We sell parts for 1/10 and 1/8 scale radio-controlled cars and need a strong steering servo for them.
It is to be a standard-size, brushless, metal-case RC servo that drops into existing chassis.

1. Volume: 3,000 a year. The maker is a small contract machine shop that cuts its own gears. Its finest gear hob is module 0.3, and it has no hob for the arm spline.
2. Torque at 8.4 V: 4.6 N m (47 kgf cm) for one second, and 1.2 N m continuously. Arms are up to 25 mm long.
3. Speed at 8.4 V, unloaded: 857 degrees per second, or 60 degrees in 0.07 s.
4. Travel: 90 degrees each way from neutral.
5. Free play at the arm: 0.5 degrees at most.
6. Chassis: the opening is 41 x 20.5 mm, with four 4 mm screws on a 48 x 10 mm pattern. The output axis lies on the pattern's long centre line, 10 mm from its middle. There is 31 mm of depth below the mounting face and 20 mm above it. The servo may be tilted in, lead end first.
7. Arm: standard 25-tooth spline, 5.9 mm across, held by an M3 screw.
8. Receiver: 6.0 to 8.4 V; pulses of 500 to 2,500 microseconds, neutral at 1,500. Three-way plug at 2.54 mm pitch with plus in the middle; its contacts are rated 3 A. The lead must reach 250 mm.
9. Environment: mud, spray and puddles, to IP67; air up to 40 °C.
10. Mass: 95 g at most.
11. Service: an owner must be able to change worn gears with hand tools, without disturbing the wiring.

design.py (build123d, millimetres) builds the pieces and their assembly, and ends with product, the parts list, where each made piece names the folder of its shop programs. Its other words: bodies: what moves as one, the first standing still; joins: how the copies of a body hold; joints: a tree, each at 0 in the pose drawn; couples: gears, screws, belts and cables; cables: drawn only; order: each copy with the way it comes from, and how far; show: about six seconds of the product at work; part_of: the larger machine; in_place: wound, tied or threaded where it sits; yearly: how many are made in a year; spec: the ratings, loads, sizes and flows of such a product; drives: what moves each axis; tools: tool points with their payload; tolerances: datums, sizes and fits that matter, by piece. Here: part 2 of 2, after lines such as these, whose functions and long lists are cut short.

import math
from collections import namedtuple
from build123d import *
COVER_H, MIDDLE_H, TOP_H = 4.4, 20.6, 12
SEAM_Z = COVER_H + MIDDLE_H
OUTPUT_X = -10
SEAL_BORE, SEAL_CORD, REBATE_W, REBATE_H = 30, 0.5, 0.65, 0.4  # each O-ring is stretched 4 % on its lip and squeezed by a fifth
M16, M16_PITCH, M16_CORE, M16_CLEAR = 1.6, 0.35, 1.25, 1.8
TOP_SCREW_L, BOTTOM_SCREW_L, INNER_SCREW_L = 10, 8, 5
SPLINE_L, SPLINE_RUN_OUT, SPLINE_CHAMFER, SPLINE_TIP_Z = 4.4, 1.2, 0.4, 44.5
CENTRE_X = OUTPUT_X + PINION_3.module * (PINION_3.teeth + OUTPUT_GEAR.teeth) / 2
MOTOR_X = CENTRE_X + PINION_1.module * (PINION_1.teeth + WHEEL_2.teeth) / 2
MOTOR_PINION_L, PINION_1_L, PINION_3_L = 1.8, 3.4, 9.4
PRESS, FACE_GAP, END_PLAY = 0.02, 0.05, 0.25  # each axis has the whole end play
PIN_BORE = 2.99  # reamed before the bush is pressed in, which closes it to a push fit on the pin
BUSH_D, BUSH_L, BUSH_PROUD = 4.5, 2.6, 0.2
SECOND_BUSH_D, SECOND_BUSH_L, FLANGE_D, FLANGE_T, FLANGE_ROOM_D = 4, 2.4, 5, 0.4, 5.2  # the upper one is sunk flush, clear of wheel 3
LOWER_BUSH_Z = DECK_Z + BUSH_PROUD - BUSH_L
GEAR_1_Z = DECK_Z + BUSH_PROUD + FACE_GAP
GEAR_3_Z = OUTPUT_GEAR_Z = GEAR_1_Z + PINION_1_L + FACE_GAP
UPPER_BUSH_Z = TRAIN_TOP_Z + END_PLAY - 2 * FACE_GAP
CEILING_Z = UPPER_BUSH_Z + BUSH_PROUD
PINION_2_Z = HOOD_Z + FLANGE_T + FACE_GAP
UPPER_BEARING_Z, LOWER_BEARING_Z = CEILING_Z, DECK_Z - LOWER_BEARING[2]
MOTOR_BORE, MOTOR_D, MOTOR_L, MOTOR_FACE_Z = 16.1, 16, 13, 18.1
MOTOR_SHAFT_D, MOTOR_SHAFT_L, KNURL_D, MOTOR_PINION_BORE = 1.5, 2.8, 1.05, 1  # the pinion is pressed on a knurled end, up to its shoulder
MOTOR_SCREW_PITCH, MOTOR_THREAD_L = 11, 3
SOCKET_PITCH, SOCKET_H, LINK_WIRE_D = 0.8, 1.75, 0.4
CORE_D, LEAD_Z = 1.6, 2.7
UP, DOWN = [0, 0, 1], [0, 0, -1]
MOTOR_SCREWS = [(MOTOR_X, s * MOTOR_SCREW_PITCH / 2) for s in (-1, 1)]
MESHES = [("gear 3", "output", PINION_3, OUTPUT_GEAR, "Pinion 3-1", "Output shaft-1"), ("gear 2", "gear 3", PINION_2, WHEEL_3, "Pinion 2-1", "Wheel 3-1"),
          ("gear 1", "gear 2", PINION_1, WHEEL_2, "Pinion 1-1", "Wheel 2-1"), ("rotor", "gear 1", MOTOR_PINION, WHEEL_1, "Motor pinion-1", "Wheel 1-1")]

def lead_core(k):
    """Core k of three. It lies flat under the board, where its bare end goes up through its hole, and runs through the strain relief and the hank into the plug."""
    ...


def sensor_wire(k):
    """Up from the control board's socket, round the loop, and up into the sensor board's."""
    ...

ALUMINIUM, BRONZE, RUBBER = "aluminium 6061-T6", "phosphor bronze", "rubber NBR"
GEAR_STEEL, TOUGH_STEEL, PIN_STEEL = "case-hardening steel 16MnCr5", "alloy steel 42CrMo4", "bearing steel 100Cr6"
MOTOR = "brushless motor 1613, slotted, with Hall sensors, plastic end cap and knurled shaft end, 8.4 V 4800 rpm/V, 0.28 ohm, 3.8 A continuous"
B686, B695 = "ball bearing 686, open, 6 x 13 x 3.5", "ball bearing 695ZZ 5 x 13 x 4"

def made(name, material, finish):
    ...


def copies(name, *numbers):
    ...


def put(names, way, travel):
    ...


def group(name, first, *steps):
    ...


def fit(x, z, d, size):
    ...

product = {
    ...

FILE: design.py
    "pieces": {
        **made("Top case", ALUMINIUM, "black"),
        **made("Middle case", ALUMINIUM, "black"),
        **made("Bottom cover", ALUMINIUM, "black"),
        **made("Output shaft", GEAR_STEEL, "nickel"),
        **made("Pinion 3", GEAR_STEEL, "steel"),
        **made("Wheel 3", GEAR_STEEL, "steel"),
        **made("Pinion 2", GEAR_STEEL, "steel"),
        **made("Wheel 2", GEAR_STEEL, "steel"),
        **made("Pinion 1", GEAR_STEEL, "steel"),
        **made("Wheel 1", GEAR_STEEL, "steel"),
        **made("Motor pinion", TOUGH_STEEL, "steel"),
        **made("Centre pin", PIN_STEEL, "steel"),
        **made("Pin bush", BRONZE, "bronze"),
        **made("Second bush", BRONZE, "bronze"),
        **made("Control board", "FR4", "green"),
        **made("Sensor board", "FR4", "green"),
        **made("Insulating film", "PET", "#d08a20 plastic"),
        **made("Strain relief", RUBBER, "black rubber"),
        "Motor stator": {"bought": MOTOR, "finish": "steel", "grams": 11,
                         "threads": [{"male": False, "d": M16, "pitch": M16_PITCH, "from": [0, y, 0], "to": [0, y, -MOTOR_THREAD_L]} for _, y in MOTOR_SCREWS]},
        "Motor rotor": {"bought": MOTOR, "finish": "steel", "grams": 2.6},
        "Upper bearing inner ring": {"bought": B686, "finish": "steel", "grams": 0.5},
        "Upper bearing outer ring": {"bought": B686, "finish": "steel", "grams": 1.4},
        "Lower bearing inner ring": {"bought": B695, "finish": "steel", "grams": 0.6},
        "Lower bearing outer ring": {"bought": B695, "finish": "steel", "grams": 1.7},
        "Sensor magnet": {"bought": "MAGNET 3x2"},  # magnetised across its diameter
        "Shaft seal": {"bought": "ORING 6x1", "material": RUBBER},
        "Case seal": {"bought": f"O-ring {SEAL_BORE} x {SEAL_CORD} NBR", "material": RUBBER, "finish": "black rubber", "grams": 0.02},
        "Top screw": {"bought": f"ISO4762 M1.6x{TOP_SCREW_L}", "material": "stainless steel 304", "finish": "stainless steel"},
        "Bottom screw": {"bought": f"ISO4762 M1.6x{BOTTOM_SCREW_L}", "material": "stainless steel 304", "finish": "stainless steel"},
        "Pan screw": {"bought": f"ISO7045 M1.6x{INNER_SCREW_L}", "material": "stainless steel 304", "finish": "stainless steel"},
        "Plug": {"bought": "JR servo plug, 3 gold-plated contacts at 2.54 mm, crimped on its 300 mm 22 AWG lead", "material": "PA6", "finish": "black plastic", "grams": 0.6},
        "Twist tie": {"bought": "twist tie, PVC-covered wire", "material": "PVC", "finish": "black plastic", "grams": 0.2},
    },
    "bodies": {
        "case": ["Middle case-1"],
        "output": ["Output shaft-1", "Sensor magnet-1", "Upper bearing inner ring-1", "Lower bearing inner ring-1"],
        "gear 3": ["Pinion 3-1", "Wheel 3-1"],
        "gear 2": ["Pinion 2-1", "Wheel 2-1"],
        "gear 1": ["Pinion 1-1", "Wheel 1-1"],
        "rotor": ["Motor rotor-1", "Motor pinion-1"],
    },
    # Every screw goes in with thread locker, the gears with grease, the motor with heat paste, and the strain relief's neck with silicone sealant; these are not drawn
    "joins": [
        *[[f"Pinion {n}-1", f"Wheel {n}-1", "press"] for n in (1, 2, 3)],
        ["Motor pinion-1", "Motor rotor-1", "press"],
        ["Sensor magnet-1", "Output shaft-1", "glue"],
        ["Upper bearing outer ring-1", "Top case-1", "press"],
        ["Lower bearing outer ring-1", "Middle case-1", "press"],
        ["Pin bush-1", "Middle case-1", "press"],
        ["Pin bush-2", "Top case-1", "press"],
        ["Second bush-1", "Top case-1", "press"],
        ["Second bush-2", "Middle case-1", "press"],
        ["Control board-1", "Motor stator-1", "solder"],
        ["Insulating film-1", "Bottom cover-1", "glue"],
    ],
    # Every bush is tight in its seat, the centre pin goes into both of its bushes by hand, and the motor's knurl bites in every pinion
    "tolerances": {
        "Middle case": {"features": [fit(CENTRE_X, LOWER_BUSH_Z + BUSH_L / 2 - COVER_H, BUSH_D, "H7")]},
        "Top case": {"features": [fit(CENTRE_X, UPPER_BUSH_Z + BUSH_L / 2 - SEAM_Z, BUSH_D, "H7"), fit(MOTOR_X, CEILING_Z + SECOND_BUSH_L / 2 - SEAM_Z, SECOND_BUSH_D, "H7")]},
        "Pin bush": {"features": [fit(0, BUSH_L / 2, BUSH_D + PRESS, "js6"), fit(0, BUSH_L / 2, PIN_BORE, "H7")]},
        "Second bush": {"features": [fit(0, SECOND_BUSH_L / 2, SECOND_BUSH_D + PRESS, "js6")]},
        "Motor pinion": {"features": [fit(0, MOTOR_PINION_L / 2, MOTOR_PINION_BORE, [0, 0.035])]},
    },
    "joints": [
        {"name": "output", "type": "hinge", "on": "case", "moves": "output", "at": [OUTPUT_X, 0, UPPER_BEARING_Z], "axis": UP, "range": [-90, 90]},
        *[{"name": name, "type": "hinge", "on": "case", "moves": name, "at": [x, 0, z], "axis": UP}
          for name, x, z in (("gear 3", CENTRE_X, GEAR_3_Z), ("gear 2", MOTOR_X, PINION_2_Z), ("gear 1", CENTRE_X, GEAR_1_Z), ("rotor", MOTOR_X, MOTOR_FACE_Z))],
    ],
    "couples": [{"follows": fast, "drive": slow, "ratio": -wheel.teeth / pinion.teeth, "between": [a, b]} for fast, slow, pinion, wheel, a, b in MESHES],
    # 1.99 mN m/A x 268 x 0.73 = 0.39 N m for each ampere above the 0.7 A of running free: 4.6 N m at the limit of 12.6 A, 1.2 N m at the rated 3.8 A.
    # Running free: 39 100 rpm / 268 = 0.07 s for 60 degrees. Held, 3.8 A puts 4 W into the winding, 5.2 W once it is hot, and 0.3 W into the bridge, which warm the case by 60 to 75 K in still air.
    # The firmware keeps it near 60 C, which leaves a rated torque of 0.5 N m in air of 40 C.
    "drives": [{"joint": "output", "by": ["Motor stator-1", "Motor rotor-1"], "rated": 0.5, "peak": 4.6, "speed": 857, "brake": False}],
    "tools": [{"on": "Output shaft-1", "at": [OUTPUT_X, 0, SPLINE_TIP_Z], "payload_kg": 2}],  # the rated load hangs on a 25 mm arm, which is not fitted
    # Rails: 6 to 8.4 V from the receiver, by the plug and the lead to J1 of the control board, clamped by D1. At stall the bridge chops 12.6 A at 47 %,
    #   so the plug carries 5.9 A for a second, as on other servos of this class; holding 1.2 N m it carries 0.6 A.
    #   3.3 V, 30 mA, from the regulator U2 for the controller U1, the motor's Hall sensors and the angle sensor.
    # Motor: bridge Q1 to Q6, both sides chopped by the drivers U3 to U5, by its three terminals in J2; Hall sensors: inputs of U1, by five pins in J3.
    # Current: shunt R1 and amplifier U6 into U1's converter and its comparator, which ends each pulse at 12.6 A. Supply voltage: divider into U1's converter.
    # Angle sensor: analogue input of U1, by a plugged link from J4. Command pulse: timer input of U1, by the lead's signal core.
    # There is no brake, fan or stop button: taking the supply away stops the servo.
    # U1 has to limit the travel, hold the supply's mean to 6 A, fall back to 3.8 A when the summed square of the current says that the winding is hot,
    #   and lower the current further as the thermistor under the motor nears 60 C; its firmware is left out
    "cables": [
        *[{"d": CORE_D, "finish": "black plastic", "through": lead_core(k)} for k in range(3)],
        *[{"d": LINK_WIRE_D, "finish": f"{colour} plastic", "through": sensor_wire(k)} for k, colour in enumerate(("black", "white", "red"))],
    ],
    "order": [
        {"put": ["Middle case-1"]},
        put(["Pin bush-1", "Second bush-2"], UP, 10),
        put(["Lower bearing outer ring-1", "Lower bearing inner ring-1"], UP, 12),
        group("motor", ["Motor stator-1", "Motor rotor-1"], put("Motor pinion-1", UP, 5)),
        put("@motor", DOWN, 25),
        put(copies("Pan screw", 1, 2), UP, 12),
        group("gear 1", ["Wheel 1-1"], put("Pinion 1-1", UP, 4)),
        {"put": ["@gear 1"], "path": [[-2.8, 0, 0], [0, 0, 10]]},
        put("Centre pin-1", UP, 12),
        group("gear 2", ["Wheel 2-1"], put("Pinion 2-1", UP, 7)),
        put("@gear 2", UP, 15),
        group("output", ["Output shaft-1"], put("Sensor magnet-1", DOWN, 4)),
        put("@output", UP, 20),
        group("gear 3", ["Pinion 3-1"], put("Wheel 3-1", UP, 5)),
        put("@gear 3", UP, 20),
        put("Case seal-2", UP, 22),
        group("top", ["Top case-1"], put(["Pin bush-2", "Second bush-1"], DOWN, 15), put("Shaft seal-1", DOWN, 16), put(["Upper bearing outer ring-1", "Upper bearing inner ring-1"], DOWN, 15)),
        put("@top", UP, 22),
        put(copies("Top screw", 1, 2, 3, 4), UP, 20),
        put("Sensor board-1", DOWN, 15),
        put(copies("Pan screw", 3, 4), DOWN, 18),
        put("Case seal-1", DOWN, 5),
        # On the bench the lead is threaded through the strain relief and soldered into the board; the link is plugged in, and the three go on together
        put("Control board-1", DOWN, 6),
        put("Strain relief-1", DOWN, 6),
        put("Plug-1", DOWN, 6),
        group("cover", ["Bottom cover-1"], put("Insulating film-1", UP, 6)),
        put("@cover", DOWN, 8),
        put(copies("Bottom screw", 1, 2, 3, 4), DOWN, 12),
        {"put": ["Twist tie-1"], "in_place": "tied"},
    ],
    "show": [{"move": {"output": angle}, "seconds": seconds} for angle, seconds in ((90, 1.2), (-90, 2), (45, 1.4), (-20, 0.8), (0, 0.6))],
    "spec": {
        "grams": 80,
        "volts": 8.4,
        "ip": 67,
        "mates": [["Output shaft-1", "M3"]],
        "loads": [{"joint": "output", "newton_metres": 4.6}],
    },
}
